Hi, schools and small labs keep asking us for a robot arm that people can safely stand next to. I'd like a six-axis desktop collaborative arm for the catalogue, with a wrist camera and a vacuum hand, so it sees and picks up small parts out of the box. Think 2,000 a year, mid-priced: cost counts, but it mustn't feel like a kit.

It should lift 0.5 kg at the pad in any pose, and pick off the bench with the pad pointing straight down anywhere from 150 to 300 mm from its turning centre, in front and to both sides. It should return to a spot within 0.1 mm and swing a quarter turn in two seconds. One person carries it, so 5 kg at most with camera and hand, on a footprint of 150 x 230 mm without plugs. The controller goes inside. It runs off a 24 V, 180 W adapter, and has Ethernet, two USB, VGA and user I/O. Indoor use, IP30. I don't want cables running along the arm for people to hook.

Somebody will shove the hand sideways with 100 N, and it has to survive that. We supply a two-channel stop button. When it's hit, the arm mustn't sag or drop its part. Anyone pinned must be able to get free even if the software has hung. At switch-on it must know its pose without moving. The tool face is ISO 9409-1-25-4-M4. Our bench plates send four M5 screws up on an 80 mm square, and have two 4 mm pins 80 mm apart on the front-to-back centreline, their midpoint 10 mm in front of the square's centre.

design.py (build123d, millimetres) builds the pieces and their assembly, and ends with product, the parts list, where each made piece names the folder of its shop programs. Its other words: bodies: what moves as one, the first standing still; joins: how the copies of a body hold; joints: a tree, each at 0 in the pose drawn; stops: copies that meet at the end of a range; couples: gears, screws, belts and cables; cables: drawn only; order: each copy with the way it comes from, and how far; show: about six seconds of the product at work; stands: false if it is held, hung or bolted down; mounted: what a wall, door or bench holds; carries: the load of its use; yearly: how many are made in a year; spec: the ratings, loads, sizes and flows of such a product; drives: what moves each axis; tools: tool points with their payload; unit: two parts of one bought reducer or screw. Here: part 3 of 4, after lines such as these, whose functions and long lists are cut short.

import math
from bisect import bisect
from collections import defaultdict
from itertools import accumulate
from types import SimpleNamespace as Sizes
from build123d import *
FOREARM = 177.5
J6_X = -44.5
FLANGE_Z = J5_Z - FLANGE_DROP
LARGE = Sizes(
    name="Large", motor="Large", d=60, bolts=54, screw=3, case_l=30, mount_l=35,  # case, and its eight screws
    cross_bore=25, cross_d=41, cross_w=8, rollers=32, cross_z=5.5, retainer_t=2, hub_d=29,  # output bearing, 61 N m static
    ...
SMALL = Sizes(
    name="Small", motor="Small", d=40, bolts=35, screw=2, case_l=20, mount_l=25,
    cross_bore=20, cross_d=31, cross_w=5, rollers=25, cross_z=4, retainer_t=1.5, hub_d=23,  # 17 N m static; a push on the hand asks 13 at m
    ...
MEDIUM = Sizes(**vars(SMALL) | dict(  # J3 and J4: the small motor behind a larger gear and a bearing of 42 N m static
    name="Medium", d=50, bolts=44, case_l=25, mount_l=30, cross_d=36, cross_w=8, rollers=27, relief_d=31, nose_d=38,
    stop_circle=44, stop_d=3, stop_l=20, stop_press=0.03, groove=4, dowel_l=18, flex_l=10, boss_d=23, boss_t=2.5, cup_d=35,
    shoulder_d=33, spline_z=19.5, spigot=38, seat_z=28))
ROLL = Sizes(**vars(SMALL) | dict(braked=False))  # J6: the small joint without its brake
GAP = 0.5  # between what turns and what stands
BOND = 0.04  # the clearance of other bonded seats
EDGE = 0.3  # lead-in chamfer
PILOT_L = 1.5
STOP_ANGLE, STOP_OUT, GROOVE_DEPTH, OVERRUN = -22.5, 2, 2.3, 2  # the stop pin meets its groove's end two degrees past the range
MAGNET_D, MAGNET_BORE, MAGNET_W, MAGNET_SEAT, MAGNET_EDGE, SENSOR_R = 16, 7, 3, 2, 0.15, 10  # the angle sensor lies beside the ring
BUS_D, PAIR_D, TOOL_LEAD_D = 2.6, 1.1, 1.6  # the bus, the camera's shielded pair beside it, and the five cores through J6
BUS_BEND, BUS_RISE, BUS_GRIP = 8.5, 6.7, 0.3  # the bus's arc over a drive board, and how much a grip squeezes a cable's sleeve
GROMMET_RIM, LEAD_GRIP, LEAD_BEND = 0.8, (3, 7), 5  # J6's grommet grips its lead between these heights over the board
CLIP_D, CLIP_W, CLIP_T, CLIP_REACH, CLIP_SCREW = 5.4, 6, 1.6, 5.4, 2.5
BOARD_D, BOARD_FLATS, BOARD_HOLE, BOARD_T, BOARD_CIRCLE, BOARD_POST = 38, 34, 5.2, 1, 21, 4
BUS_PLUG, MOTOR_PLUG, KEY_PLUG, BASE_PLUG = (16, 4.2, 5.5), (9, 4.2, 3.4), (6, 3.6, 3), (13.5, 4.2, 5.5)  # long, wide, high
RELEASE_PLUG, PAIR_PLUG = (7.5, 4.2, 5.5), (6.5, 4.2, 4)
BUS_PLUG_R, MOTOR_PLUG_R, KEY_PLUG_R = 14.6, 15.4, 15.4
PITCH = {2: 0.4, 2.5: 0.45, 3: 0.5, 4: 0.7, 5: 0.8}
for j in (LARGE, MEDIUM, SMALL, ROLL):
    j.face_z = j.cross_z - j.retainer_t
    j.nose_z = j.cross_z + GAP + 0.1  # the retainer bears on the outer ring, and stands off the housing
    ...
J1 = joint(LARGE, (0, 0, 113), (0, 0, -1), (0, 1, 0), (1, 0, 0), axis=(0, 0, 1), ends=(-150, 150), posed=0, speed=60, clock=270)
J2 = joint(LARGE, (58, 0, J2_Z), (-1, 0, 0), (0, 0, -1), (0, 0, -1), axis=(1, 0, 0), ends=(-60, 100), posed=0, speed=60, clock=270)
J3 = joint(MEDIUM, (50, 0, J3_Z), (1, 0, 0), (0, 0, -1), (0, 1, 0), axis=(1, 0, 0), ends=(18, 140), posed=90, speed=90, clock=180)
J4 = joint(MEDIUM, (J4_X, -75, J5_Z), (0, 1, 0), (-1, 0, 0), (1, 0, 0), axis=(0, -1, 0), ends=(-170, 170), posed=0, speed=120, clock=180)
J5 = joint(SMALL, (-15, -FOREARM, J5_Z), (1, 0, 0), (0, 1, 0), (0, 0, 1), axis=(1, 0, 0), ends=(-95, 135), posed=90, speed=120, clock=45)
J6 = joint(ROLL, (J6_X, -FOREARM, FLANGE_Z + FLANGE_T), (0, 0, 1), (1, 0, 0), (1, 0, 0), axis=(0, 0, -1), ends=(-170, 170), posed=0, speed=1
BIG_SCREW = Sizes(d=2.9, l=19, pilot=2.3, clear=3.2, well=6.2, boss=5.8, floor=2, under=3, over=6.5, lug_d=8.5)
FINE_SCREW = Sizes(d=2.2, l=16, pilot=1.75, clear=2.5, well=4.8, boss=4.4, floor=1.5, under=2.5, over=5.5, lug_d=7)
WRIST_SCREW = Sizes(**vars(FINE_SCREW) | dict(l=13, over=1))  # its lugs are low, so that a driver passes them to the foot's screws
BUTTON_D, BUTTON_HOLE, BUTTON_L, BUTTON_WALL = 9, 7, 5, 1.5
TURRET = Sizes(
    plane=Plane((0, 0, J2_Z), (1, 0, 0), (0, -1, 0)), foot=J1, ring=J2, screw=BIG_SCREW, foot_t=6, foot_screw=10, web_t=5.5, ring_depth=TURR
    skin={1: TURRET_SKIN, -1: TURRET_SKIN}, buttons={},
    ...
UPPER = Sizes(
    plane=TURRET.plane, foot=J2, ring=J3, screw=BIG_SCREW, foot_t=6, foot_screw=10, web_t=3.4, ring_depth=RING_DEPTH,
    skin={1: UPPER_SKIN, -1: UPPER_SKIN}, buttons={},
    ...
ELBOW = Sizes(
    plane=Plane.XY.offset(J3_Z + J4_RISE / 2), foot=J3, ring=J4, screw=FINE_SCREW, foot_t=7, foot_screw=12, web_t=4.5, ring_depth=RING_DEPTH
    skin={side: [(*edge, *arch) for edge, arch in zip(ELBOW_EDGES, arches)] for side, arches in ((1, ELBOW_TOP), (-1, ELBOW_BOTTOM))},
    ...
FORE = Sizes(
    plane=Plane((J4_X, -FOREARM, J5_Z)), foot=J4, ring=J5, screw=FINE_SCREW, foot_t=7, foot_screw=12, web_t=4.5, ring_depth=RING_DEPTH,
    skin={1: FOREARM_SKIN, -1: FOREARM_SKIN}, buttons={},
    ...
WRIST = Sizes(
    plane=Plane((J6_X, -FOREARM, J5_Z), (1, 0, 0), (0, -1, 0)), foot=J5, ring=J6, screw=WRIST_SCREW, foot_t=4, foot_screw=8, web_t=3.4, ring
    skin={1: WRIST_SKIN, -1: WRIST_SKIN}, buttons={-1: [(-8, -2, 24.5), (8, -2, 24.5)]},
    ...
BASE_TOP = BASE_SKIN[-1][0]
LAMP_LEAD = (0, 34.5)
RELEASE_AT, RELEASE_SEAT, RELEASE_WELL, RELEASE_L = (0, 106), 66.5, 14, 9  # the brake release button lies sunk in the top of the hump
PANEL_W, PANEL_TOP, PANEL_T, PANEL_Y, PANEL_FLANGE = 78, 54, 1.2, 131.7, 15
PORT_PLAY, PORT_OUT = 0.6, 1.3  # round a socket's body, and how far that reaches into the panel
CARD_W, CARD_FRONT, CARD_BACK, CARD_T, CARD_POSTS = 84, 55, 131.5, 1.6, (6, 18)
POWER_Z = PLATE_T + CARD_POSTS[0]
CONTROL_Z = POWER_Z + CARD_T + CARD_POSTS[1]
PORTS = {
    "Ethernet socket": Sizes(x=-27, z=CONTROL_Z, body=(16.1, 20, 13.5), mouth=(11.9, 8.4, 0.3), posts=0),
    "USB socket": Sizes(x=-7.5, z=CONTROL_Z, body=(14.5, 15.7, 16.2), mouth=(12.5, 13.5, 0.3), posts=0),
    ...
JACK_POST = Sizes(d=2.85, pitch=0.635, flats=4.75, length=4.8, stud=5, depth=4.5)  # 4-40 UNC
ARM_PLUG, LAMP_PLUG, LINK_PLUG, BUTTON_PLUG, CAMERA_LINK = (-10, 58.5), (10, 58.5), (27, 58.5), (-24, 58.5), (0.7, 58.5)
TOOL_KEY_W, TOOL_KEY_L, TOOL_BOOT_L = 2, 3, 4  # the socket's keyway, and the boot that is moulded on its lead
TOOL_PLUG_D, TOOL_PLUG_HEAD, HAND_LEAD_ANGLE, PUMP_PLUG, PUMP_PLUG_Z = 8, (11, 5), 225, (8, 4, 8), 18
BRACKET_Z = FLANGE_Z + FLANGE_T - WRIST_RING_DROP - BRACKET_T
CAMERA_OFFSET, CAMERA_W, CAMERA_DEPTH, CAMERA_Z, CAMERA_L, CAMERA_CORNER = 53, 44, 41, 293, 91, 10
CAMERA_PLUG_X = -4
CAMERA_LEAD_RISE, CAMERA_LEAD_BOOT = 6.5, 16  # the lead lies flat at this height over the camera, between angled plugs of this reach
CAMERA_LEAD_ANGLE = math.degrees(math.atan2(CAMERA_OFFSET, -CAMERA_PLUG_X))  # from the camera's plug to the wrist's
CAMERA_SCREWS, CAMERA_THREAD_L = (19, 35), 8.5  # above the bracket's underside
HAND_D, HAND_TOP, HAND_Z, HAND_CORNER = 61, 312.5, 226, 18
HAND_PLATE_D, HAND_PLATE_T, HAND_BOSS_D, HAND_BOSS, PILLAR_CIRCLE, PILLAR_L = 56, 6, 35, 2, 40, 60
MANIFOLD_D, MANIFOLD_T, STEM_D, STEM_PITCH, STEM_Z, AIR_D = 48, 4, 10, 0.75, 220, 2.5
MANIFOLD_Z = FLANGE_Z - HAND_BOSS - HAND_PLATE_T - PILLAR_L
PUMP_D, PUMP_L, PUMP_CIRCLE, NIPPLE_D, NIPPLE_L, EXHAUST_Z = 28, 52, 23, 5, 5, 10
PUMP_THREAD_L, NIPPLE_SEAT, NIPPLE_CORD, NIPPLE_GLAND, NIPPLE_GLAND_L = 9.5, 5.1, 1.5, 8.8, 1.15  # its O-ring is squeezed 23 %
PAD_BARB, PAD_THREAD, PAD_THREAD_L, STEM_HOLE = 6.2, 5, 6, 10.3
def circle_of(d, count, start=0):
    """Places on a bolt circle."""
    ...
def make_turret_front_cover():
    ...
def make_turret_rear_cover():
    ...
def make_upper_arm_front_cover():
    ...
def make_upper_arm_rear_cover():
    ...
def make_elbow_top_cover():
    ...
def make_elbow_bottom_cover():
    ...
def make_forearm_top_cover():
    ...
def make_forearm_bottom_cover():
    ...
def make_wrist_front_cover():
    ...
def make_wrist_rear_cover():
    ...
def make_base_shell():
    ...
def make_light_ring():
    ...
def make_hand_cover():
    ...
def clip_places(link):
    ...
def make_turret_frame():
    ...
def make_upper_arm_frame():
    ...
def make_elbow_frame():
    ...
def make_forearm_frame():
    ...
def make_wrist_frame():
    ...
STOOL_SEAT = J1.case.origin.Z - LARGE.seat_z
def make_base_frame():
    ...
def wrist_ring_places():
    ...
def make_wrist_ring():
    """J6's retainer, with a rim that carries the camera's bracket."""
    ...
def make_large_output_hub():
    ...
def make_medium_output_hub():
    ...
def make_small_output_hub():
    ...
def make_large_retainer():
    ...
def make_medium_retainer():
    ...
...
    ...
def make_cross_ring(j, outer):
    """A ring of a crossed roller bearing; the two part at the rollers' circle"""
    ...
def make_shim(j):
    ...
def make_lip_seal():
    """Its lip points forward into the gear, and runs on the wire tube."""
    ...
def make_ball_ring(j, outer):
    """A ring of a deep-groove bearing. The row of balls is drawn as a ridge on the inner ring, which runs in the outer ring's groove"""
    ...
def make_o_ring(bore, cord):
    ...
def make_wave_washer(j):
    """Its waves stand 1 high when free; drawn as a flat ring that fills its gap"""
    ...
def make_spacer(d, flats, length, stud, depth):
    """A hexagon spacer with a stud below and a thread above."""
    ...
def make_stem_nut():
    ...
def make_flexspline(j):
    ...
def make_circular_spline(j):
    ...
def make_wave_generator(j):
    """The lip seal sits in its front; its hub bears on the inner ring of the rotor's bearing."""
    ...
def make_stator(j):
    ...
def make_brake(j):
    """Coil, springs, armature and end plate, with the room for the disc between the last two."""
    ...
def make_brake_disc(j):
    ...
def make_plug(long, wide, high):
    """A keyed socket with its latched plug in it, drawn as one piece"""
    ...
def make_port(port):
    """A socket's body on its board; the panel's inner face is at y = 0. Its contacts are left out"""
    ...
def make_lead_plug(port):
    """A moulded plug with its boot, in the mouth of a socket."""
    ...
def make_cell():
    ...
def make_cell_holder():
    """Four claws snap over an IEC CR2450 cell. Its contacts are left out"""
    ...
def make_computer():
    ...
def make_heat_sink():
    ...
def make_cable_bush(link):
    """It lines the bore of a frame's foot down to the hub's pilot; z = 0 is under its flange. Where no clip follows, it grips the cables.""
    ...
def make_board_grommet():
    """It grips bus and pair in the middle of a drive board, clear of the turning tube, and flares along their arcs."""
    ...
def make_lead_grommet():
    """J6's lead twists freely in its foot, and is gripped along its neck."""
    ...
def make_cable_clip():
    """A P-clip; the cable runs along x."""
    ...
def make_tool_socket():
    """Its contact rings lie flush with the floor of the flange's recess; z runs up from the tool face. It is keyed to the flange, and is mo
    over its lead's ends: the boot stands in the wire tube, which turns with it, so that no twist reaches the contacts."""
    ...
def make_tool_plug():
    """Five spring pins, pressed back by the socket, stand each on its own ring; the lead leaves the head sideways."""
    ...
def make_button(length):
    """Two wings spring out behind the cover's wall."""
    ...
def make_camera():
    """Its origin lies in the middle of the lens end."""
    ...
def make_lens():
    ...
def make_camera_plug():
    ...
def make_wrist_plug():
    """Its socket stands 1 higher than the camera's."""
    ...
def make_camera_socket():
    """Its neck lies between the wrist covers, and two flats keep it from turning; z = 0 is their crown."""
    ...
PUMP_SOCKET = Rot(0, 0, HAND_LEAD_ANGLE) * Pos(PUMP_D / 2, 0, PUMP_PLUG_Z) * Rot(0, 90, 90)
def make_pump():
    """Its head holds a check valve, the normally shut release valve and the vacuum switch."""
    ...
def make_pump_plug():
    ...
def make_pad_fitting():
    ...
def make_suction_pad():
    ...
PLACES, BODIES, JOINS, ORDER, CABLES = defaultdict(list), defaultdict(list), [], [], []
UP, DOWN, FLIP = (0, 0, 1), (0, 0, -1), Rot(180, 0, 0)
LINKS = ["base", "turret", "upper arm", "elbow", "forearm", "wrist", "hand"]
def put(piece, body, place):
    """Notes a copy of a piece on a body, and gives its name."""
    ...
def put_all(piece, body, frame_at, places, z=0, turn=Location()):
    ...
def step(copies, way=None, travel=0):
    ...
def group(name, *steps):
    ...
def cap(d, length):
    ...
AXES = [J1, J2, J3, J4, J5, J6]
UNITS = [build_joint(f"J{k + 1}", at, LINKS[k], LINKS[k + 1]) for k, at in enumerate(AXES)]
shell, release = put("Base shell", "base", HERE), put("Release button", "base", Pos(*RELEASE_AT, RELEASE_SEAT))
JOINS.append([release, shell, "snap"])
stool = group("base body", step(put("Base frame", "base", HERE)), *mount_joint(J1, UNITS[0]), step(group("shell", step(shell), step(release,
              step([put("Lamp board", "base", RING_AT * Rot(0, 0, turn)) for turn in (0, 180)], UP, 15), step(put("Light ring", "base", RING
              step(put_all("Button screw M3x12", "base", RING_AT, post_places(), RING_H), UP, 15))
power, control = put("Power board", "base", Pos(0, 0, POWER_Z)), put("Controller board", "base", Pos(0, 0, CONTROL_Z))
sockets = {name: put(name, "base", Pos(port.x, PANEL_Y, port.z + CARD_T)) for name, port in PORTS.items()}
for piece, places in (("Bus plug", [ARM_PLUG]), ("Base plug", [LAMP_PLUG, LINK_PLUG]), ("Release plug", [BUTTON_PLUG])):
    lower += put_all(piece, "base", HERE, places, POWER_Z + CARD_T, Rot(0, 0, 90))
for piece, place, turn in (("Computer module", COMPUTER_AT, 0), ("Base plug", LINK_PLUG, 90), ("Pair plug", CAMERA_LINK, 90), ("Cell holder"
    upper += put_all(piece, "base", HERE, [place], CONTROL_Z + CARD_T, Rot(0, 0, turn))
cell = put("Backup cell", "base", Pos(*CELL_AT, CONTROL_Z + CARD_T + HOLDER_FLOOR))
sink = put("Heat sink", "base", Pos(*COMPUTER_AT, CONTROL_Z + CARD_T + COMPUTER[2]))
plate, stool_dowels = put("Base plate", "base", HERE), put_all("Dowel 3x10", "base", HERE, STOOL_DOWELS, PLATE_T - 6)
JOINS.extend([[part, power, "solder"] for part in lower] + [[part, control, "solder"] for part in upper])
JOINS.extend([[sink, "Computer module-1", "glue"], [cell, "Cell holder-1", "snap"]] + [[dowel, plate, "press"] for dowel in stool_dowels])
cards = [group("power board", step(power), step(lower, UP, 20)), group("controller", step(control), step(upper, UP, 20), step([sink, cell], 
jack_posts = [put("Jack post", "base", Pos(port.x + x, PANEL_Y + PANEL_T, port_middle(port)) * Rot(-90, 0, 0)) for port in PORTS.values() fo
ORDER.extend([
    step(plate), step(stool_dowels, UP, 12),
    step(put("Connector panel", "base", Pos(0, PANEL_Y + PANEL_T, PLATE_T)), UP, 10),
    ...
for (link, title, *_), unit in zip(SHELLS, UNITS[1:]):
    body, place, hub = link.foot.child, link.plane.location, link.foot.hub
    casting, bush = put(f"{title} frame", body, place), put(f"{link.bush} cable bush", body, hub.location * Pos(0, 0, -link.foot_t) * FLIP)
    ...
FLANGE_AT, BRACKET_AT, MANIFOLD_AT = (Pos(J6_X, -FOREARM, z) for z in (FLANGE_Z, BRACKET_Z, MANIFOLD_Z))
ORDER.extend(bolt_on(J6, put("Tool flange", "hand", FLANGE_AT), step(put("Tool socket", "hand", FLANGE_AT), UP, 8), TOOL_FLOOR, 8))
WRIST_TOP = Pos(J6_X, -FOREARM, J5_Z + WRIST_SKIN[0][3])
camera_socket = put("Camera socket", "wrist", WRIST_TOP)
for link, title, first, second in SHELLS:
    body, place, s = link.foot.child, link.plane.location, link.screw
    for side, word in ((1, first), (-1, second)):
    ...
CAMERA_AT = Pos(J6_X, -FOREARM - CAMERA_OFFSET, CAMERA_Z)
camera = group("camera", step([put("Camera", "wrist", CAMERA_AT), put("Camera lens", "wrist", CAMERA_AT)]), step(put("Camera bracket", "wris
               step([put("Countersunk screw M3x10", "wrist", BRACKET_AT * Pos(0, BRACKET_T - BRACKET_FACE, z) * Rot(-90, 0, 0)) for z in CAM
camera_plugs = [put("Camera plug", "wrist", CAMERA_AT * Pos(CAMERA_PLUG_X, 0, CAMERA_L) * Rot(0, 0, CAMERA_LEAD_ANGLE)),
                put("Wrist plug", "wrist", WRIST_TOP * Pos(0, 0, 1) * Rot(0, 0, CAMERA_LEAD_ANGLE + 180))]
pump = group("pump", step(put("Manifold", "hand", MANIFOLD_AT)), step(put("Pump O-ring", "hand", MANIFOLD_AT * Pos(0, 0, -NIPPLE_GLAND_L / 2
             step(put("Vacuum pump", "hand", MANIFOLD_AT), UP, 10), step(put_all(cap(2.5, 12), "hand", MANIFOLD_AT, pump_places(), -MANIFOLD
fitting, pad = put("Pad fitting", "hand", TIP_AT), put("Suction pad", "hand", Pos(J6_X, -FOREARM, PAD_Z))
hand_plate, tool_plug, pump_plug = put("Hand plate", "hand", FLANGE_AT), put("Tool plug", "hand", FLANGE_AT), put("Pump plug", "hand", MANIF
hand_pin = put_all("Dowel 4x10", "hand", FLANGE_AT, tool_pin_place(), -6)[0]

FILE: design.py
ORDER.extend([
    step(camera, DOWN, 80), step(put_all("Countersunk screw M2.5x8", "wrist", BRACKET_AT, wrist_ring_places(), 0, FLIP), DOWN, 12), step(camera_plugs, UP, 10),
    step(group("hand plate", step(hand_plate), step(hand_pin, UP, 10), step(tool_plug, DOWN, 14)), DOWN, 25),
    step(put_all(cap(4, 16), "hand", FLANGE_AT, tool_places(), -HAND_BOSS - HAND_PLATE_T, FLIP), DOWN, 15),
    step(put_all("Hand pillar", "hand", FLANGE_AT, pillar_places(), -HAND_BOSS - HAND_PLATE_T, FLIP), DOWN, 10), step(pump, DOWN, 65),
    step(put_all("Button screw M3x10", "hand", MANIFOLD_AT, pillar_places(), -MANIFOLD_T, FLIP), DOWN, 12), step(pump_plug, Plane(PUMP_SOCKET).z_dir, 6),
    step(put("Hand cover", "hand", Pos(J6_X, -FOREARM, HAND_Z)), DOWN, 95), step(put("Stem nut", "hand", Pos(J6_X, -FOREARM, HAND_Z) * FLIP), DOWN, 10),
    step(fitting, DOWN, 10), step(pad, DOWN, 10)])
JOINS.extend([[camera_plugs[0], "Camera-1", "press"], [camera_plugs[1], camera_socket, "press"], [pump_plug, "Vacuum pump-1", "press"],
              [pad, fitting, "snap"], [tool_plug, hand_plate, "press"], [hand_pin, hand_plate, "press"]])

# The leads of the mains adapter and of the stop button
LEADS = {"Supply plug": "Supply socket", "Stop plug": "Stop socket"}
lead_plugs = [put(plug, "base", Pos(PORTS[socket].x, PANEL_Y, port_middle(PORTS[socket]))) for plug, socket in LEADS.items()]
JOINS.extend([plug, sockets[socket], "press"] for plug, socket in zip(lead_plugs, LEADS.values()))
ORDER.append(step(lead_plugs, (0, 1, 0), 12))


# The bus is a bundle of loose, finely stranded PTFE cores with no jacket. The camera's shielded pair runs beside it in one length. Both are clamped at
# the middle of each joint's range, in the board's grommet and in the next link's clip or bush, where they wear one glue-lined sleeve, with 1 of slack:
# the twist of 170 degrees lays them in a helix that takes up 0.2 of it. J6's thin lead twists between its grommet's neck and its socket's boot.
# The cores of a bus, motor, brake or lamp lead are drawn as one strand; the contacts of bus, pair and J6's lead go into their plugs after threading


def on(body, plane, point, way):
    """A point of a cable and its direction, given in a plane's coordinates."""
    at = plane.from_local_coords(point)
    return [body, [round(v, 2) for v in at], [round(v, 3) for v in (plane.from_local_coords(Vector(point) + Vector(way).normalized()) - at)]]


def cable(d, finish, *points):
    CABLES.append({"d": d, "finish": finish, "through": list(points)})


def beside(points, side, offset):
    """The points of a strand that keeps its place beside a way; side is where it lies at the first."""
    strand, before = [], Vector(points[0][2])
    for body, at, way in points:
        way = Vector(way)
        side, before = side - (before + way) * (side.dot(way) / (1 + before.dot(way))), way
        strand.append([body, [round(v, 2) for v in Vector(at) + side * offset], list(way)])
    return strand


def over_board(at, x, y, height, way):
    return on(at.parent, at.case, (x, y, at.size.board_z + BOARD_T + height), way)


def through_joint(at, side, *onward):
    """Bus and pair through a drive board's grommet, down the wire tube and along the next link. The bus comes in an arc from the outgoing plug;
    the pair passes the board by, on the given side of the bus."""
    middle, rise = BUS_RISE - BUS_BEND, BUS_BEND - BUS_RISE + BUS_PLUG[2]
    past = math.sqrt(BUS_BEND ** 2 - rise ** 2)
    arc = [over_board(at, -BUS_BEND - past, 0, middle + rise, (rise, 0, past)), over_board(at, -BUS_BEND, 0, BUS_RISE, (1, 0, 0)), over_board(at, 0, 0, middle, DOWN)]
    way = [on(at.child, at.hub, (0, 0, -PILOT_L), DOWN), *onward]
    return beside(arc + way, at.case.y_dir * side, -PAIR_D / 2), beside([over_board(at, 0, 0, 0, DOWN), *way], at.case.y_dir * side, BUS_D / 2)


def past_plug(at, side):
    """The pair's way round the end of a drive board's incoming plug, to the grommet."""
    return [over_board(at, 14, side * 10, 4, (-1, -0.1 * side, 0.1)), over_board(at, 5, side * 5, 5.6, (-1, -0.8 * side, 0))]


def through_clip(link):
    place = Plane(link.plane.location * clip_places(link)[0])
    return [on(link.foot.child, place, (way * CLIP_W / 2, 0, CLIP_D / 2), (1, 0, 0)) for way in (-1, 1)]


def into_plug(at, across=0, way=(-1, 0, 0)):
    """The end of a cable on the outer side of a drive board's incoming plug."""
    return on(at.parent, at.case, (PLUG_OUTSIDE, across, at.size.board_z + BOARD_T + 3.5), way)


def into_key_plug(at, across):
    return on(at.parent, at.case, (across, KEY_PLUG_R, at.size.board_z + BOARD_T + KEY_PLUG[2]), DOWN)


WORLD, GREY = Plane.XY, "grey rubber"
PLUG_INSIDE, PLUG_OUTSIDE = BUS_PLUG_R - BUS_PLUG[1] / 2, BUS_PLUG_R + BUS_PLUG[1] / 2
PLUG_FRONT, POWER_TOP = ARM_PLUG[1] - BASE_PLUG[1] / 2, POWER_Z + CARD_T + BASE_PLUG[2]
cable(BUS_D, GREY, on("base", WORLD, (ARM_PLUG[0], PLUG_FRONT, POWER_TOP - 2), (0, -1, 0)),  # a loop lets the plate be lowered
      *[on("base", WORLD, point, way) for point, way in (((-22, 0, 14), (0, -1, 0)), ((0, -22, 14), (1, 0, 0)), ((24, 12, 19), (0, 1, 0.3)), ((12, 36, 30), (-1, 0, 0.5)))], into_plug(J1))

RUNS = [
    through_joint(J1, -1, on("turret", TURRET.plane, (0, -62, 0), (0, 1, 0)), on("turret", TURRET.plane, (-1, -47, 5), (-0.2, 1, 0.2)), *through_clip(TURRET)),
    through_joint(J2, 1, on("upper arm", UPPER.plane, (63, 0, 0), (1, 0, 0)), on("upper arm", UPPER.plane, (78, 0.2, 4), (1, 0.05, 0.15)),
                  *through_clip(UPPER), *[on("upper arm", UPPER.plane, (115.3, y, 5), (0, 1, 0)) for y in (18, 128)]),
    through_joint(J3, -1, on("elbow", ELBOW.plane, (44, 0, -6), (-1, 0, 0)), on("elbow", ELBOW.plane, (30, 1, -2), (-1, 0, 0.4))),
    through_joint(J4, 1, on("forearm", FORE.plane, (0, 98, 0), (0, -1, 0)), on("forearm", FORE.plane, (0, 83, 4.6), (0, -1, 0.1)), *through_clip(FORE)),
    through_joint(J5, -1, on("wrist", WRIST.plane, (26.2, 0, 0), (-1, 0, 0)))]
BUS_ENDS = [into_plug(J2, 4, (-1, 0, 0.8)), into_plug(J3, -4), over_board(J4, BUS_PLUG_R, 0, BUS_PLUG[2], DOWN), into_plug(J5, 4),
            on("wrist", WRIST.plane, (18, 10, 0), (0, 1, 0))]
for (bus, _), end in zip(RUNS, BUS_ENDS):
    cable(BUS_D, GREY, *bus, end)
PAIR_LOOP = [((CAMERA_LINK[0], PLUG_FRONT, CONTROL_Z + CARD_T + 2), (0, -1, 0)), ((-11, 40, 26), (-0.5, -1, -0.3)), ((-17, 0, 22), (0, -1, 0)),
             ((0, -15, 20), (1, 0, 0)), ((9, -3, 22), (-0.2, 1, 0.3))]
PAIR_PASSES = [past_plug(J2, 1), past_plug(J3, -1), [], past_plug(J5, 1),
               [on("wrist", WRIST.plane, (19.5, 3, 8), (-0.3, 0.8, 0.8)), on("wrist", WRIST.plane, (14, 14.5, 8), (-1, 0.3, -0.3)), on("wrist", Plane(WRIST_TOP), (3, -1, -6), UP)]]
cable(PAIR_D, "violet rubber", *[on("base", WORLD, *spot) for spot in PAIR_LOOP], *[spot for (_, pair), passing in zip(RUNS, PAIR_PASSES) for spot in pair + passing])
cable(TOOL_LEAD_D, GREY, over_board(J6, -BUS_PLUG_R, 0, BUS_PLUG[2], UP), over_board(J6, -LEAD_BEND, 0, LEAD_GRIP[1] + LEAD_BEND, (1, 0, 0)),
      *[over_board(J6, 0, 0, z, DOWN) for z in LEAD_GRIP[::-1]], on("hand", J6.hub, (0, 0, TOOL_BOOT_L - PILOT_L), DOWN))  # to the tool socket's boot
RELEASE_LOOP = [((RELEASE_AT[0], RELEASE_AT[1] - BUTTON_HOLE / 2, RELEASE_SEAT - RELEASE_L + 2), (0, -1, 0)), ((-12, 70, 59), (-0.4, -1, 0)), ((-21, 50, 46), (-0.1, -0.5, -1)),
                ((-23, 28, 33), (-0.3, -1, -0.1)), ((-31, 6, 26), (0, 0, -1)), ((-24, 30, 20), (0.1, 1, 0)), ((BUTTON_PLUG[0], PLUG_FRONT, POWER_TOP - 2), (0, 1, 0))]
for offset in (-1.5, -0.5, 0.5, 1.5):  # the brake release button's four leads, two to each pole
    cable(0.9, "red rubber", *beside([on("base", WORLD, *spot) for spot in RELEASE_LOOP], Vector(1, 0, 0), offset))
HAND_LEAD = Plane(MANIFOLD_AT * Rot(0, 0, HAND_LEAD_ANGLE))  # from the tool plug to the pump, with a loop that lets the pump be lowered
cable(2, "black rubber", *[on("hand", HAND_LEAD, point, way) for point, way in (
    ((TOOL_PLUG_HEAD[0] / 2, 0, PILLAR_L - TOOL_PLUG_HEAD[1] / 2), (1, 0, 0)), ((13, 0, PILLAR_L - TOOL_PLUG_HEAD[1] / 2), (1, 0, 0)), ((22, 1, 48), (0, 0.2, -1)),
    ((22, 8, 16), DOWN), ((23, -4, 3.5), (0, -1, 0)), ((19.5, -13, 10.7), (-0.45, 0, 1)), ((16.2, -PUMP_PLUG[0] / 2, PUMP_PLUG_Z), (0, 1, 0)))])
cable(1.2, GREY, on("wrist", J6.case, (-PLUG_INSIDE, 5, ROLL.board_z + BOARD_T + 4), (1, -0.1, 0.1)), on("wrist", Plane(WRIST_TOP), (0, 3, -6), UP))  # the camera's supply
CAMERA_LEAD = Plane(CAMERA_AT * Pos(CAMERA_PLUG_X, 0, CAMERA_L + CAMERA_LEAD_RISE) * Rot(0, 0, CAMERA_LEAD_ANGLE))  # straight from plug to plug
cable(6.5, "black rubber", *[on("wrist", CAMERA_LEAD, (x, 0, 0), (1, 0, 0))
                             for x in (CAMERA_LEAD_BOOT, math.hypot(CAMERA_OFFSET, CAMERA_PLUG_X) - CAMERA_LEAD_BOOT)])
for at in AXES:  # each motor's three phases, and its brake's pair, to the motor plug
    j = at.size
    r, plug_z, plug_r = j.motor_d / 2 + 2.5, j.board_z - MOTOR_PLUG[2], MOTOR_PLUG_R + MOTOR_PLUG[1] / 2
    arrive = [on(at.parent, at.case, (0, r, plug_z - 3.5), UP), on(at.parent, at.case, (0, plug_r, plug_z + 1.7), (0, -1, 0))] if j is LARGE else [on(at.parent, at.case, (0, r, plug_z), UP)]
    cable(1.4, "blue rubber", on(at.parent, at.case, (0, j.stator_d / 2 - 0.7, j.lead_z), (0, 1, 0)), on(at.parent, at.case, (0, r, j.lead_z + 5.5), UP), *arrive)
    if j.braked:
        rim = math.sqrt((j.brake_d / 2) ** 2 - 9)
        bend = [on(at.parent, at.case, (3, rim + 4, plug_z - 2.3), UP), on(at.parent, at.case, (3, plug_r, plug_z + 1.7), (0, -1, 0))] if j is LARGE else [on(at.parent, at.case, (3, rim + 4, plug_z), UP)]
        cable(1, "yellow rubber", on(at.parent, at.case, (3, rim, plug_z - (6.3 if j is LARGE else 4)), (0, 1, 0)), *bend)
for side in (0.5, -0.5):  # each button's two leads to the key plug, in a loop that lets its cover be lifted off
    for x, y, seat in ELBOW.buttons[1]:
        loop = [((-2, 2.9, -4), (0, 1, 0)), ((-4, 15, -6.3), (-0.2, 1, -0.15)), ((-7, 33, -11), (0, 1, -0.3)), ((2, 45, -15), (1, 0, 0)), ((10, 35, -12), (0, -1, 0.2))]
        cable(0.8, "white rubber", *[on("elbow", ELBOW.plane, Vector(x + side, y + side * (k == 3), seat) + Vector(point), way) for k, (point, way) in enumerate(loop)],
              into_key_plug(J4, -side))
    for x, y, seat in WRIST.buttons[-1]:
        lane = 1 + side + x / 8
        loop = [((x + side, y + BUTTON_HOLE / 2, 4 - seat), (0, 1, 0)), ((x * 0.8 + side, 11, -19), (-x / 20, 1, 0.3)), ((10 + lane, 17, -6), (0.1, 0, 1)),
                ((10 + lane, 17, 8), (-0.1, -0.1, 1)), ((7.5, 16, 13 + lane), (-1, 0, 0)), ((6 - lane, 16, 7), (0, 0, -1)), ((6 - lane, 16, -3), (0, 0, -1)),
                ((x / 8 + side, 15, -12), (-0.3, -0.2, -1))]
        cable(0.8, "white rubber", *[on("wrist", WRIST.plane, *spot) for spot in loop], into_key_plug(J6, x / 8 + side))
for side in (1, -1):  # each lamp board's lead, down the outside of the base frame and in at its arch
    over = [((side * 6, side * 25, 26), (0, side, 0.3)), ((0, side * 50, 60), UP), ((0, side * 47.5, STOOL_SEAT), (0, -side * 0.1, 1)), ((0, side * LAMP_LEAD[1], BASE_TOP - 5), UP), ((0, side * LAMP_LEAD[1], BASE_TOP), UP)]
    loop = [((-3 * side, 8, 21), (0, -1, 0))] + [((3.5, 1.5, 22), (1, 0, 0.1)), ((10, 8, 23), (0, 1, 0.1))] * (side > 0)
    cable(1.5, "green rubber", on("base", WORLD, (LAMP_PLUG[0] - 2 * side, PLUG_FRONT, POWER_TOP - 2), (0, -1, 0)), *[on("base", WORLD, *spot) for spot in loop + over])
cable(BUS_D, GREY, on("base", WORLD, (LINK_PLUG[0] - 4, PLUG_FRONT, POWER_TOP - 3), (0, -1, 0)), on("base", WORLD, (LINK_PLUG[0] - 4, LINK_PLUG[1] - 13, POWER_TOP + 7), UP),
      on("base", WORLD, (LINK_PLUG[0] - 4, PLUG_FRONT, CONTROL_Z + CARD_T + 3), (0, 1, 0)))
for socket, reach in (("Supply socket", 200), ("Stop socket", 188)):
    port = PORTS[socket]
    cable(4.5, "black rubber", on("base", WORLD, (port.x, PANEL_Y + PORT_OUT + 22, port_middle(port)), (0, 1, 0)),
          on("base", WORLD, (25, reach, 2.3), (1, 0, 0)), on("base", WORLD, (56, reach, 2.3), (1, 0, 0)))


def copies(piece, shape):
    return [place * shape for place in PLACES[piece]]


if __name__ == "__main__":
    assembly = Compound(children=[
        *copies("Base shell", make_base_shell()),  # Base shell
        *copies("Turret front cover", make_turret_front_cover()),  # Turret front cover
        *copies("Turret rear cover", make_turret_rear_cover()),  # Turret rear cover
        *copies("Upper arm front cover", make_upper_arm_front_cover()),  # Upper arm front cover
        *copies("Upper arm rear cover", make_upper_arm_rear_cover()),  # Upper arm rear cover
        *copies("Elbow top cover", make_elbow_top_cover()),  # Elbow top cover
        *copies("Elbow bottom cover", make_elbow_bottom_cover()),  # Elbow bottom cover
        *copies("Forearm top cover", make_forearm_top_cover()),  # Forearm top cover
        *copies("Forearm bottom cover", make_forearm_bottom_cover()),  # Forearm bottom cover
        *copies("Wrist front cover", make_wrist_front_cover()),  # Wrist front cover
        *copies("Wrist rear cover", make_wrist_rear_cover()),  # Wrist rear cover
        *copies("Hand cover", make_hand_cover()),  # Hand cover
        *copies("Light ring", make_light_ring()),  # Light ring
        *copies("Base frame", make_base_frame()),  # Base frame
        *copies("Turret frame", make_turret_frame()),  # Turret frame
        *copies("Upper arm frame", make_upper_arm_frame()),  # Upper arm frame
        *copies("Elbow frame", make_elbow_frame()),  # Elbow frame
        *copies("Forearm frame", make_forearm_frame()),  # Forearm frame
        *copies("Wrist frame", make_wrist_frame()),  # Wrist frame
        *copies("Base plate", make_base_plate()),  # Base plate
        *copies("Connector panel", make_connector_panel()),  # Connector panel
        *copies("Large output hub", make_large_output_hub()),  # Large output hub
        *copies("Large retainer", make_large_retainer()),  # Large retainer
        *copies("Large bearing housing", make_large_bearing_housing()),  # Large bearing housing
        *copies("Large motor shield", make_large_motor_shield()),  # Large motor shield
        *copies("Large motor housing", make_large_motor_housing()),  # Large motor housing
        *copies("Large clamp disc", make_large_clamp_disc()),  # Large clamp disc
        *copies("Medium output hub", make_medium_output_hub()),  # Medium output hub
        *copies("Medium retainer", make_medium_retainer()),  # Medium retainer
        *copies("Medium bearing housing", make_medium_bearing_housing()),  # Medium bearing housing
        *copies("Medium motor shield", make_medium_motor_shield()),  # Medium motor shield
        *copies("Medium motor housing", make_medium_motor_housing()),  # Medium motor housing
        *copies("Medium wire tube", make_medium_wire_tube()),  # Medium wire tube
        *copies("Small output hub", make_small_output_hub()),  # Small output hub
        *copies("Small retainer", make_small_retainer()),  # Small retainer
        *copies("Small bearing housing", make_small_bearing_housing()),  # Small bearing housing
        *copies("Small motor shield", make_small_motor_shield()),  # Small motor shield
        *copies("Small motor housing", make_small_motor_housing()),  # Small motor housing
        *copies("Small clamp disc", make_small_clamp_disc()),  # Small clamp disc
        *copies("Large rotor shaft", make_large_rotor_shaft()),  # Large rotor shaft
        *copies("Large wire tube", make_large_wire_tube()),  # Large wire tube
        *copies("Small rotor shaft", make_small_rotor_shaft()),  # Small rotor shaft
        *copies("Small wire tube", make_small_wire_tube()),  # Small wire tube
        *copies("Roll rotor shaft", make_roll_rotor_shaft()),  # Roll rotor shaft
        *copies("Roll wire tube", make_roll_wire_tube()),  # Roll wire tube
        *copies("Wrist ring", make_wrist_ring()),  # Wrist ring
        *copies("Tool flange", make_tool_flange()),  # Tool flange
        *copies("Hand plate", make_hand_plate()),  # Hand plate
        *copies("Manifold", make_manifold()),  # Manifold
        *copies("Camera bracket", make_camera_bracket()),  # Camera bracket
        *copies("Drive board", make_drive_board()),  # Drive board
        *copies("Power board", make_power_board()),  # Power board
        *copies("Controller board", make_controller_board()),  # Controller board
        *copies("Lamp board", make_lamp_board()),  # Lamp board
        *copies("Large flexspline", make_flexspline(LARGE)),  # Large flexspline
        *copies("Large circular spline", make_circular_spline(LARGE)),  # Large circular spline
        *copies("Large wave generator", make_wave_generator(LARGE)),  # Large wave generator
        *copies("Large motor stator", make_stator(LARGE)),  # Large motor stator
        *copies("Large motor rotor", make_ring(LARGE.rotor_bore, LARGE.stator_bore - 0.6, LARGE.stack_z + GAP, LARGE.stack_end, EDGE)),  # Large motor rotor
        *copies("Large brake", make_brake(LARGE)),  # Large brake
        *copies("Large brake disc", make_brake_disc(LARGE)),  # Large brake disc
        *copies("Large cross roller inner ring", make_cross_ring(LARGE, False)),  # Large cross roller inner ring
        *copies("Large cross roller outer ring", make_cross_ring(LARGE, True)),  # Large cross roller outer ring
        *copies("Large ball bearing inner ring", make_ball_ring(LARGE, False)),  # Large ball bearing inner ring
        *copies("Large ball bearing outer ring", make_ball_ring(LARGE, True)),  # Large ball bearing outer ring
        *copies("Large shim", make_shim(LARGE)),  # Large shim
        *copies("Large stop pin", make_dowel(LARGE.stop_d, LARGE.stop_l)),  # Large stop pin
        *copies("Large O-ring", make_o_ring(LARGE.hub_d, LARGE.cord)),  # Large O-ring
        *copies("Large wave washer", make_wave_washer(LARGE)),  # Large wave washer
        *copies("Medium flexspline", make_flexspline(MEDIUM)),  # Medium flexspline
        *copies("Medium circular spline", make_circular_spline(MEDIUM)),  # Medium circular spline
        *copies("Medium wave generator", make_wave_generator(MEDIUM)),  # Medium wave generator
        *copies("Medium cross roller inner ring", make_cross_ring(MEDIUM, False)),  # Medium cross roller inner ring
        *copies("Medium cross roller outer ring", make_cross_ring(MEDIUM, True)),  # Medium cross roller outer ring
        *copies("Medium stop pin", make_dowel(MEDIUM.stop_d, MEDIUM.stop_l)),  # Medium stop pin
        *copies("Small flexspline", make_flexspline(SMALL)),  # Small flexspline
        *copies("Small circular spline", make_circular_spline(SMALL)),  # Small circular spline
        *copies("Small wave generator", make_wave_generator(SMALL)),  # Small wave generator
        *copies("Small motor stator", make_stator(SMALL)),  # Small motor stator
        *copies("Small motor rotor", make_ring(SMALL.rotor_bore, SMALL.stator_bore - 0.6, SMALL.stack_z + GAP, SMALL.stack_end, EDGE)),  # Small motor rotor
        *copies("Small brake", make_brake(SMALL)),  # Small brake
        *copies("Small brake disc", make_brake_disc(SMALL)),  # Small brake disc
        *copies("Small cross roller inner ring", make_cross_ring(SMALL, False)),  # Small cross roller inner ring
        *copies("Small cross roller outer ring", make_cross_ring(SMALL, True)),  # Small cross roller outer ring
        *copies("Small ball bearing inner ring", make_ball_ring(SMALL, False)),  # Small ball bearing inner ring
        *copies("Small ball bearing outer ring", make_ball_ring(SMALL, True)),  # Small ball bearing outer ring
        *copies("Small shim", make_shim(SMALL)),  # Small shim
        *copies("Small stop pin", make_dowel(SMALL.stop_d, SMALL.stop_l)),  # Small stop pin
        *copies("Small O-ring", make_o_ring(SMALL.hub_d, SMALL.cord)),  # Small O-ring
        *copies("Small wave washer", make_wave_washer(SMALL)),  # Small wave washer
        *copies("Lip seal", make_lip_seal()),  # Lip seal
        *copies("Large cable bush", make_cable_bush(TURRET)),  # Large cable bush
        *copies("Long cable bush", make_cable_bush(FORE)),  # Long cable bush
        *copies("Long gripping cable bush", make_cable_bush(ELBOW)),  # Long gripping cable bush
        *copies("Short cable bush", make_cable_bush(WRIST)),  # Short cable bush
        *copies("Board grommet", make_board_grommet()),  # Board grommet
        *copies("Lead grommet", make_lead_grommet()),  # Lead grommet
        *copies("Cable clip", make_cable_clip()),  # Cable clip
        *copies("Pump O-ring", make_o_ring(NIPPLE_D, NIPPLE_CORD)),  # Pump O-ring
        *copies("Encoder magnet", make_ring(MAGNET_BORE + BOND, MAGNET_D, 0, MAGNET_W, MAGNET_EDGE)),  # Encoder magnet
        *copies("Bus plug", make_plug(*BUS_PLUG)),  # Bus plug
        *copies("Motor plug", make_plug(*MOTOR_PLUG)),  # Motor plug
        *copies("Key plug", make_plug(*KEY_PLUG)),  # Key plug
        *copies("Base plug", make_plug(*BASE_PLUG)),  # Base plug
        *copies("Release plug", make_plug(*RELEASE_PLUG)),  # Release plug
        *copies("Pair plug", make_plug(*PAIR_PLUG)),  # Pair plug
        *copies("Cell holder", make_cell_holder()),  # Cell holder
        *copies("Backup cell", make_cell()),  # Backup cell
        *copies("Board spacer", make_spacer(2, 3.5, BOARD_POST, 3, 3.6)),  # Board spacer
        *copies("Short spacer", make_spacer(3, 5.5, CARD_POSTS[0], 6, 5.5)),  # Short spacer
        *copies("Long spacer", make_spacer(3, 5.5, CARD_POSTS[1], 6, 7)),  # Long spacer
        *copies("Hand pillar", make_spacer(3, 5.5, PILLAR_L, HAND_PLATE_T, 8)),  # Hand pillar
        *copies("Ethernet socket", make_port(PORTS["Ethernet socket"])),  # Ethernet socket
        *copies("USB socket", make_port(PORTS["USB socket"])),  # USB socket
        *copies("VGA socket", make_port(PORTS["VGA socket"])),  # VGA socket
        *copies("Supply socket", make_port(PORTS["Supply socket"])),  # Supply socket
        *copies("Stop socket", make_port(PORTS["Stop socket"])),  # Stop socket
        *copies("IO socket", make_port(PORTS["IO socket"])),  # IO socket
        *copies("Jack post", make_spacer(JACK_POST.d, JACK_POST.flats, JACK_POST.length, JACK_POST.stud, JACK_POST.depth)),  # Jack post
        *copies("Supply plug", make_lead_plug(PORTS["Supply socket"])),  # Supply plug
        *copies("Stop plug", make_lead_plug(PORTS["Stop socket"])),  # Stop plug
        *copies("Computer module", make_computer()),  # Computer module
        *copies("Heat sink", make_heat_sink()),  # Heat sink
        *copies("Button", make_button(BUTTON_L)),  # Button
        *copies("Release button", make_button(RELEASE_L)),  # Release button
        *copies("Camera", make_camera()),  # Camera
        *copies("Camera lens", make_lens()),  # Camera lens
        *copies("Camera plug", make_camera_plug()),  # Camera plug
        *copies("Wrist plug", make_wrist_plug()),  # Wrist plug
        *copies("Camera socket", make_camera_socket()),  # Camera socket
        *copies("Tool socket", make_tool_socket()),  # Tool socket
        *copies("Tool plug", make_tool_plug()),  # Tool plug
        *copies("Pump plug", make_pump_plug()),  # Pump plug
        *copies("Vacuum pump", make_pump()),  # Vacuum pump
        *copies("Pad fitting", make_pad_fitting()),  # Pad fitting
        *copies("Suction pad", make_suction_pad()),  # Suction pad
        *copies("Stem nut", make_stem_nut()),  # Stem nut
        *copies("Dowel 2.5x14", make_dowel(2.5, 14)),  # Dowel 2.5x14
        *copies("Dowel 2.5x18", make_dowel(2.5, 18)),  # Dowel 2.5x18
        *copies("Dowel 3x10", make_dowel(3, 10)),  # Dowel 3x10
        *copies("Dowel 3x20", make_dowel(3, 20)),  # Dowel 3x20
        *copies("Dowel 4x10", make_dowel(4, 10)),  # Dowel 4x10
        *copies("Cap screw M2x4", make_cap_screw(2, 4)),  # Cap screw M2x4
        *copies("Cap screw M2x10", make_cap_screw(2, 10)),  # Cap screw M2x10
        *copies("Cap screw M2x20", make_cap_screw(2, 20)),  # Cap screw M2x20
        *copies("Cap screw M2x25", make_cap_screw(2, 25)),  # Cap screw M2x25
        *copies("Cap screw M2x30", make_cap_screw(2, 30)),  # Cap screw M2x30
        *copies("Cap screw M2.5x6", make_cap_screw(2.5, 6)),  # Cap screw M2.5x6
        *copies("Cap screw M2.5x8", make_cap_screw(2.5, 8)),  # Cap screw M2.5x8
        *copies("Cap screw M2.5x12", make_cap_screw(2.5, 12)),  # Cap screw M2.5x12
        *copies("Cap screw M3x8", make_cap_screw(3, 8)),  # Cap screw M3x8
        *copies("Cap screw M3x10", make_cap_screw(3, 10)),  # Cap screw M3x10
        *copies("Cap screw M3x16", make_cap_screw(3, 16)),  # Cap screw M3x16
        *copies("Cap screw M3x30", make_cap_screw(3, 30)),  # Cap screw M3x30
        *copies("Cap screw M3x35", make_cap_screw(3, 35)),  # Cap screw M3x35
        *copies("Cap screw M4x10", make_cap_screw(4, 10)),  # Cap screw M4x10
        *copies("Cap screw M4x16", make_cap_screw(4, 16)),  # Cap screw M4x16
        *copies("Button screw M3x6", make_button_screw(3, 6)),  # Button screw M3x6
        *copies("Button screw M3x10", make_button_screw(3, 10)),  # Button screw M3x10
        *copies("Button screw M3x12", make_button_screw(3, 12)),  # Button screw M3x12
        *copies("Countersunk screw M2.5x8", make_countersunk_screw(2.5, 8)),  # Countersunk screw M2.5x8
        *copies("Countersunk screw M3x10", make_countersunk_screw(3, 10)),  # Countersunk screw M3x10
        *copies("Tapping screw 2.9x19", make_tapping_screw(BIG_SCREW)),  # Tapping screw 2.9x19
        *copies("Tapping screw 2.2x16", make_tapping_screw(FINE_SCREW)),  # Tapping screw 2.2x16
        *copies("Tapping screw 2.2x13", make_tapping_screw(WRIST_SCREW)),  # Tapping screw 2.2x13
    ])


# ================================================================ the product
WHITE = "#f4f5f7 plastic"


def made(folder, material, finish, **more):
    return {"folder": folder, "material": material, "finish": finish, **more}


def unit(name, grams, finish="steel", material="steel C45", **more):
    return {"bought": name, "grams": grams, "finish": finish, "material": material, **more}


def thread(d, x, y, z0, z1, male=False, pitch=None):
    return {"male": male, "d": d, "pitch": pitch or PITCH[d], "from": [x, y, z0], "to": [x, y, z1]}


def spacer(d, flats, length, stud, depth, brass=False):
    return unit(f"{'brass' if brass else 'steel'} hexagon spacer M{d}x{length}, male-female", round(0.006 * flats ** 2 * length, 1),
                *(("brass", "brass C360") if brass else ("zinc steel", "free-cutting steel 11SMnPb30")),
                threads=[thread(d, 0, 0, 0, -stud, True), thread(d, 0, 0, length, length - depth)])


def d_sub(name, port, grams):
    z = port.body[2] / 2
    return unit(name, grams, "nickel", "PBT-GF30",
                threads=[{"male": False, "d": JACK_POST.d, "pitch": JACK_POST.pitch, "from": [x, 0, z], "to": [x, -JACK_POST.stud, z]} for x in post_offsets(port)])


def stop_pin(j):
    return unit(f"hardened dowel pin ISO 8734, {j.stop_d} m6 x {j.stop_l}", round(0.0062 * j.stop_d ** 2 * j.stop_l, 1), material="bearing steel 100Cr6")


RATIO, EFFICIENCY = 100, 0.7
TORQUE = {"Large": (0.14, 0.24), "Small": (0.06, 0.114)}  # each motor's rated and peak N m
GEAR_LIMIT = {"Large": 16, "Medium": 7.8, "Small": 5}  # each gear's listed N m, to which the drive boards limit the current

product = {
    "name": "Six-axis desktop collaborative arm with wrist camera and vacuum hand",
    "yearly": 2000,
    "pieces": {
        "Base shell": made("base_shell", "PC-ABS", WHITE),
        "Turret front cover": made("turret_front_cover", "PC-ABS", WHITE),
        "Turret rear cover": made("turret_rear_cover", "PC-ABS", WHITE),
        "Upper arm front cover": made("upper_arm_front_cover", "PC-ABS", WHITE),
        "Upper arm rear cover": made("upper_arm_rear_cover", "PC-ABS", WHITE),
        "Elbow top cover": made("elbow_top_cover", "PC-ABS", WHITE),
        "Elbow bottom cover": made("elbow_bottom_cover", "PC-ABS", WHITE),
        "Forearm top cover": made("forearm_top_cover", "PC-ABS", WHITE),
        "Forearm bottom cover": made("forearm_bottom_cover", "PC-ABS", WHITE),
        "Wrist front cover": made("wrist_front_cover", "PC-ABS", WHITE),
        "Wrist rear cover": made("wrist_rear_cover", "PC-ABS", WHITE),
        "Hand cover": made("hand_cover", "PC-ABS", WHITE),
        "Light ring": made("light_ring", "PC", "#4fd07a plastic"),
        "Base frame": made("base_frame", "aluminium A380", "aluminium"),
        "Turret frame": made("turret_frame", "aluminium A380", "aluminium"),
        "Upper arm frame": made("upper_arm_frame", "aluminium A380", "aluminium"),
        "Elbow frame": made("elbow_frame", "aluminium A380", "aluminium"),
        "Forearm frame": made("forearm_frame", "aluminium A380", "aluminium"),
        "Wrist frame": made("wrist_frame", "aluminium A380", "aluminium"),
        "Base plate": made("base_plate", "aluminium 6061-T6", "aluminium"),
        "Connector panel": made("connector_panel", "steel DC01", "zinc steel"),

        "Large output hub": made("large_output_hub", "stainless steel 303", "stainless steel"),
        "Large retainer": made("large_retainer", "aluminium 6061-T6", "aluminium"),
        "Large bearing housing": made("large_bearing_housing", "aluminium 6061-T6", "aluminium"),
        "Large motor shield": made("large_motor_shield", "aluminium 6061-T6", "aluminium"),
        "Large motor housing": made("large_motor_housing", "aluminium 6061-T6", "aluminium"),
        "Large clamp disc": made("large_clamp_disc", "stainless spring steel 301", "stainless steel"),
        "Medium output hub": made("medium_output_hub", "stainless steel 303", "stainless steel"),
        "Medium retainer": made("medium_retainer", "aluminium 6061-T6", "aluminium"),
        "Medium bearing housing": made("medium_bearing_housing", "aluminium 6061-T6", "aluminium"),
        "Medium motor shield": made("medium_motor_shield", "aluminium 6061-T6", "aluminium"),
        "Medium motor housing": made("medium_motor_housing", "aluminium 6061-T6", "aluminium"),
        "Medium wire tube": made("medium_wire_tube", "stainless steel 304", "chrome"),
        "Small output hub": made("small_output_hub", "stainless steel 303", "stainless steel"),
        "Small retainer": made("small_retainer", "aluminium 6061-T6", "aluminium"),
        "Small bearing housing": made("small_bearing_housing", "aluminium 6061-T6", "aluminium"),
        "Small motor shield": made("small_motor_shield", "aluminium 6061-T6", "aluminium"),
        "Small motor housing": made("small_motor_housing", "aluminium 6061-T6", "aluminium"),
        "Small clamp disc": made("small_clamp_disc", "stainless spring steel 301", "stainless steel"),
        "Large rotor shaft": made("large_rotor_shaft", "stainless steel 303", "stainless steel"),
        "Large wire tube": made("large_wire_tube", "stainless steel 304", "chrome"),
        "Small rotor shaft": made("small_rotor_shaft", "stainless steel 303", "stainless steel"),
        "Small wire tube": made("small_wire_tube", "stainless steel 304", "chrome"),
        "Roll rotor shaft": made("roll_rotor_shaft", "stainless steel 303", "stainless steel"),
        "Roll wire tube": made("roll_wire_tube", "stainless steel 304", "chrome"),
        "Wrist ring": made("wrist_ring", "aluminium 6061-T6", "aluminium"),
        "Tool flange": made("tool_flange", "aluminium 6061-T6", "aluminium"),
        "Hand plate": made("hand_plate", "aluminium 6061-T6", "aluminium"),
        "Manifold": made("manifold", "aluminium 6061-T6", "aluminium", threads=[thread(STEM_D, 0, 0, STEM_Z - MANIFOLD_Z, FLOOR_Z - 1.2, True, STEM_PITCH)]),
        "Camera bracket": made("camera_bracket", "aluminium 5052-H32", "aluminium"),
        "Drive board": made("drive_board", "FR4", "green plastic"),
        "Power board": made("power_board", "FR4", "green plastic"),
        "Controller board": made("controller_board", "FR4", "green plastic"),
        "Lamp board": made("lamp_board", "FR4", "green plastic"),
        "Large flexspline": unit("strain wave reducer set, size 17, short cup, 100:1, 16 N m", 18),
        "Large circular spline": unit("strain wave reducer set, size 17, short cup, 100:1, 16 N m", 62),
        "Large wave generator": unit("strain wave reducer set, size 17, short cup, 100:1, 16 N m", 24),
        "Large motor stator": unit("frameless servo motor 38 mm, 24 V 0.14 N m 30 W", 66, "copper", "copper"),
        "Large motor rotor": unit("frameless servo motor 38 mm, 24 V 0.14 N m 30 W", 22, "blackened steel"),
        "Large brake": unit("spring-applied brake 24 V 3 W, 0.12 N m", 66, "blackened steel", threads=[thread(2, x, y, LARGE.post_z, LARGE.post_z - 3.8) for x, y in circle_of(BOARD_CIRCLE, 2, 90)]),
        "Large brake disc": unit("spring-applied brake 24 V 3 W, 0.12 N m", 6, "brown plastic"),
        "Large cross roller inner ring": unit("sealed crossed roller bearing 25x41x8", 19),
        "Large cross roller outer ring": unit("sealed crossed roller bearing 25x41x8", 31),
        "Large ball bearing inner ring": unit("sealed ball bearing 6800-2RS 10x19x5", 1.9),
        "Large ball bearing outer ring": unit("sealed ball bearing 6800-2RS 10x19x5", 3.5),
        "Large shim": unit("shim ring 25x30, chosen in steps of 0.01 about 0.2", 0.3, material="spring steel"),
        "Large stop pin": stop_pin(LARGE),
        "Large O-ring": {"bought": "ORING 29x1.5", "material": "rubber NBR"},
        "Large wave washer": unit("wave washer for a bearing of 19, free height 1", 0.1, material="spring steel", flexible=True),
        "Medium flexspline": unit("strain wave reducer set, size 14, short cup, 100:1, 7.8 N m", 12),
        "Medium circular spline": unit("strain wave reducer set, size 14, short cup, 100:1, 7.8 N m", 35),
        "Medium wave generator": unit("strain wave reducer set, size 14, short cup, 100:1, 7.8 N m", 16),
        "Medium cross roller inner ring": unit("sealed crossed roller bearing 20x36x8", 15),
        "Medium cross roller outer ring": unit("sealed crossed roller bearing 20x36x8", 25),
        "Medium stop pin": stop_pin(MEDIUM),
        "Small flexspline": unit("strain wave reducer set, size 11, short cup, 100:1, 5 N m", 7),
        "Small circular spline": unit("strain wave reducer set, size 11, short cup, 100:1, 5 N m", 23),
        "Small wave generator": unit("strain wave reducer set, size 11, short cup, 100:1, 5 N m", 11),
        "Small motor stator": unit("frameless servo motor 25 mm, 24 V 0.06 N m 18 W", 19, "copper", "copper"),
        "Small motor rotor": unit("frameless servo motor 25 mm, 24 V 0.06 N m 18 W", 6, "blackened steel"),
        "Small brake": unit("spring-applied brake 24 V 2 W, 0.06 N m", 20, "blackened steel", threads=[thread(2, x, y, SMALL.post_z, SMALL.post_z - 3.8) for x, y in circle_of(BOARD_CIRCLE, 2, 90)]),
        "Small brake disc": unit("spring-applied brake 24 V 2 W, 0.06 N m", 2, "brown plastic"),
        "Small cross roller inner ring": unit("sealed crossed roller bearing 20x31x5", 6),
        "Small cross roller outer ring": unit("sealed crossed roller bearing 20x31x5", 9),
        "Small ball bearing inner ring": unit("sealed ball bearing MR128 8x12x3.5", 0.4),
        "Small ball bearing outer ring": unit("sealed ball bearing MR128 8x12x3.5", 0.7),
        "Small shim": unit("shim ring 20x24, chosen in steps of 0.01 about 0.2", 0.2, material="spring steel"),
        "Small stop pin": stop_pin(SMALL),
        "Small O-ring": {"bought": "ORING 23x1", "material": "rubber NBR"},
        "Small wave washer": unit("wave washer for a bearing of 12, free height 1", 0.1, material="spring steel", flexible=True),
        "Lip seal": unit("lip seal 5x9x2, NBR", 0.2, "black rubber", "rubber NBR"),
        "Large cable bush": unit("large push-in cable bush for a hole of 10", 0.5, "black rubber", "rubber NBR"),
        "Long cable bush": unit("long push-in cable bush for a hole of 8", 0.3, "black rubber", "rubber NBR"),
        "Long gripping cable bush": unit("long push-in cable bush for a hole of 8, gripping a cable of 3.7", 0.3, "black rubber", "rubber NBR"),
        "Short cable bush": unit("short push-in cable bush for a hole of 8, gripping a cable of 3.7", 0.2, "black rubber", "rubber NBR"),
        "Board grommet": unit("flared strain relief grommet for a hole of 5.2 and a cable of 3.7", 0.1, "black rubber", "rubber NBR"),
        "Lead grommet": unit("sleeved strain relief grommet for a hole of 5.2 and a cable of 1.6", 0.2, "black rubber", "rubber NBR"),
        "Cable clip": unit("P-clip for a cable of 3.7", 0.2, "black plastic", "PA6"),
        "Pump O-ring": {"bought": "ORING 5x1.5", "material": "rubber NBR"},
        "Encoder magnet": unit("encoder ring magnet 16x7x3, N45, magnetised across", 3.6, "nickel"),
        "Bus plug": unit("hybrid board connector with keyed plug, 2 power ways of 10 A and 10 signal ways of 2 A", 1, "ivory plastic", "PA6"),
        "Motor plug": unit("low board connector with keyed plug, 5 ways, 1.5 pitch, 3 A", 0.3, "ivory plastic", "PA6"),
        "Key plug": unit("low board connector with keyed plug, 3 ways, 1.25 pitch, 1 A", 0.1, "ivory plastic", "PA6"),
        "Base plug": unit("board connector with keyed plug, 8 ways, 1.5 pitch, 3 A", 0.5, "ivory plastic", "PA6"),
        "Release plug": unit("board connector with keyed plug, 4 ways, 1.5 pitch, 3 A", 0.3, "ivory plastic", "PA6"),
        "Pair plug": unit("shielded board connector with keyed plug for one pair of 90 ohms, 4 ways, 1.25 pitch", 0.3, "nickel", "PA6"),
        "Cell holder": unit("snap-in holder for a coin cell CR2450", 2.5, "black plastic", "PA6"),
        "Backup cell": unit("coin cell CR2450, 3 V 620 mAh, not rechargeable", 6.3, "nickel", "stainless steel 304"),
        "Board spacer": spacer(2, 3.5, BOARD_POST, 3, 3.6, brass=True),
        "Short spacer": spacer(3, 5.5, CARD_POSTS[0], 6, 5.5),
        "Long spacer": spacer(3, 5.5, CARD_POSTS[1], 6, 7),
        "Hand pillar": spacer(3, 5.5, PILLAR_L, HAND_PLATE_T, 8),
        "Ethernet socket": unit("RJ45 socket with magnetics, HR911105A", 5, "nickel", "PBT-GF30"),
        "USB socket": unit("double USB A socket", 4, "nickel", "PBT-GF30"),
        "VGA socket": d_sub("D-sub 15 HD socket", PORTS["VGA socket"], 8),
        "Supply socket": unit("DC socket 5.5x2.1, 24 V 8 A", 2, "black plastic", "PBT-GF30"),
        "Stop socket": unit("terminal header, 4 ways, 3.5 pitch, 8 A", 2, "green plastic", "PBT-GF30"),
        "IO socket": d_sub("D-sub 26 HD socket", PORTS["IO socket"], 10),
        "Jack post": unit("D-sub jack post 4-40 UNC", 0.8, "nickel", "brass C360", threads=[thread(JACK_POST.d, 0, 0, 0, -JACK_POST.stud, True, JACK_POST.pitch)]),
        "Supply plug": unit("DC plug and lead of the mains adapter, 24 V 7.5 A", 6, "black plastic", "PVC"),
        "Stop plug": unit("plug and lead of the two-channel stop button", 6, "black plastic", "PVC"),
        "Computer module": unit("computer module 5 V 4 W, with Ethernet, USB, VGA and CAN", 18, "black plastic", "PBT-GF30"),
        "Heat sink": unit("heat sink 40x30x14 with thermal adhesive", 20, "aluminium", "aluminium 6063-T6"),
        "Button": unit("snap-in push button, 7 mm panel hole, 24 V 50 mA", 1, "#d9dcdf plastic", "PC"),
        "Release button": unit("snap-in push button, two poles, momentary, 7 mm panel hole, 24 V 1 A", 2, "#d9dcdf plastic", "PC"),
        "Camera": unit("autofocus camera, 5 megapixels, 24 V 2 W", 140, WHITE, "PC-ABS", threads=[{"male": False, "d": 3, "pitch": 0.5, "from": [0, CAMERA_DEPTH / 2, BRACKET_Z + z - CAMERA_Z], "to": [0, CAMERA_DEPTH / 2 - CAMERA_THREAD_L, BRACKET_Z + z - CAMERA_Z]} for z in CAMERA_SCREWS]),
        "Camera lens": unit("autofocus camera, 5 megapixels, 24 V 2 W", 10, "black plastic", "glass"),
        "Camera plug": unit("camera lead's angled plug, camera end", 6, "black plastic", "PVC"),
        "Wrist plug": unit("camera lead's angled plug, wrist end", 6, "black plastic", "PVC"),
        "Camera socket": unit("shielded panel socket for the camera lead, 4 ways", 2, "black plastic", "PBT-GF30"),
        "Tool socket": unit("keyed tool socket with five contact rings and moulded-on lead, 24 V 1 A", 0.5, "black plastic", "PBT-GF30"),
        "Tool plug": unit("tool plug with five spring pins, 24 V 1 A", 1.5, "black plastic", "PBT-GF30"),
        "Pump plug": unit("keyed plug of the pump's lead, 5 ways, 1 A", 0.3, "ivory plastic", "PA6"),
        "Vacuum pump": unit("diaphragm vacuum pump 24 V 3 W, -55 kPa, with check valve, normally shut release valve 24 V 1 W and vacuum switch", 62,
                            "dark grey plastic", "PBT-GF30", threads=[thread(2.5, x, y, 0, PUMP_THREAD_L) for x, y in pump_places()]),
        "Pad fitting": unit("suction pad fitting M5 with sealing face", 8, "nickel", "brass C360", threads=[thread(PAD_THREAD, 0, 0, 0, 4.5, True)]),
        "Suction pad": unit("flat suction pad 20, NBR", 1, "black rubber", "rubber NBR"),
        "Stem nut": {"bought": "ISO4035 M10x0.75", "finish": "blackened steel"},
        "Dowel 2.5x14": {"bought": "ISO2338 2.5x14"},
        "Dowel 2.5x18": {"bought": "ISO2338 2.5x18"},
        "Dowel 3x10": {"bought": "ISO2338 3x10"},
        "Dowel 3x20": {"bought": "ISO2338 3x20"},
        "Dowel 4x10": {"bought": "ISO2338 4x10"},
        "Cap screw M2x4": {"bought": "ISO4762 M2x4"},
        "Cap screw M2x10": {"bought": "ISO4762 M2x10"},
        "Cap screw M2x20": {"bought": "ISO4762 M2x20"},
        "Cap screw M2x25": {"bought": "ISO4762 M2x25"},
        "Cap screw M2x30": {"bought": "ISO4762 M2x30"},
        "Cap screw M2.5x6": {"bought": "ISO4762 M2.5x6"},
        "Cap screw M2.5x8": {"bought": "ISO4762 M2.5x8"},
        "Cap screw M2.5x12": {"bought": "ISO4762 M2.5x12"},
        "Cap screw M3x8": {"bought": "ISO4762 M3x8"},
        "Cap screw M3x10": {"bought": "ISO4762 M3x10"},
        "Cap screw M3x16": {"bought": "ISO4762 M3x16"},
        "Cap screw M3x30": {"bought": "ISO4762 M3x30"},
        "Cap screw M3x35": {"bought": "ISO4762 M3x35"},
        "Cap screw M4x10": {"bought": "ISO4762 M4x10"},
        "Cap screw M4x16": {"bought": "ISO4762 M4x16"},
        "Button screw M3x6": {"bought": "ISO7380 M3x6"},
        "Button screw M3x10": {"bought": "ISO7380 M3x10"},
        "Button screw M3x12": {"bought": "ISO7380 M3x12"},
        "Countersunk screw M2.5x8": {"bought": "ISO10642 M2.5x8"},
        "Countersunk screw M3x10": {"bought": "ISO10642 M3x10"},
        "Tapping screw 2.9x19": {"bought": "TAPPING 2.9x19"},
        "Tapping screw 2.2x16": {"bought": "TAPPING 2.2x16"},
        "Tapping screw 2.2x13": {"bought": "TAPPING 2.2x13"},
    },
    "bodies": {body: BODIES[body] for body in LINKS + [f"{at.name} rotor" for at in AXES]},
    "joins": JOINS,
    "joints": [{"name": at.name, "type": "hinge", "on": at.parent, "moves": at.child, "at": list(at.case.origin), "axis": list(at.axis), "range": [end - at.posed for end in at.ends]}
               for at in AXES]
    + [{"name": f"{at.name} rotor", "type": "hinge", "on": at.parent, "moves": f"{at.name} rotor", "at": list(at.case.offset(at.size.stack_z).origin), "axis": list(at.axis)}
       for at in AXES],
    "stops": [{"joint": at.name, "at": end - at.posed + way * OVERRUN, "between": [at.foot, at.pin]} for at in AXES for end, way in zip(at.ends, (-1, 1))],
    "couples": [{"follows": f"{at.name} rotor", "drive": at.name, "ratio": -RATIO, "between": [at.wave, at.flex], "unit": True} for at in AXES],
    "drives": [{"joint": at.name, "by": [at.stator, at.magnets], "rated": round(TORQUE[at.size.motor][0] * RATIO * EFFICIENCY, 1),
                "peak": min(GEAR_LIMIT[at.size.name], round(TORQUE[at.size.motor][1] * RATIO * EFFICIENCY)), "speed": at.speed, "brake": at.size.braked} for at in AXES],
    "tools": [{"on": "Tool flange-1", "at": [J6_X, -FOREARM, FLANGE_Z], "payload_kg": 0.5}],
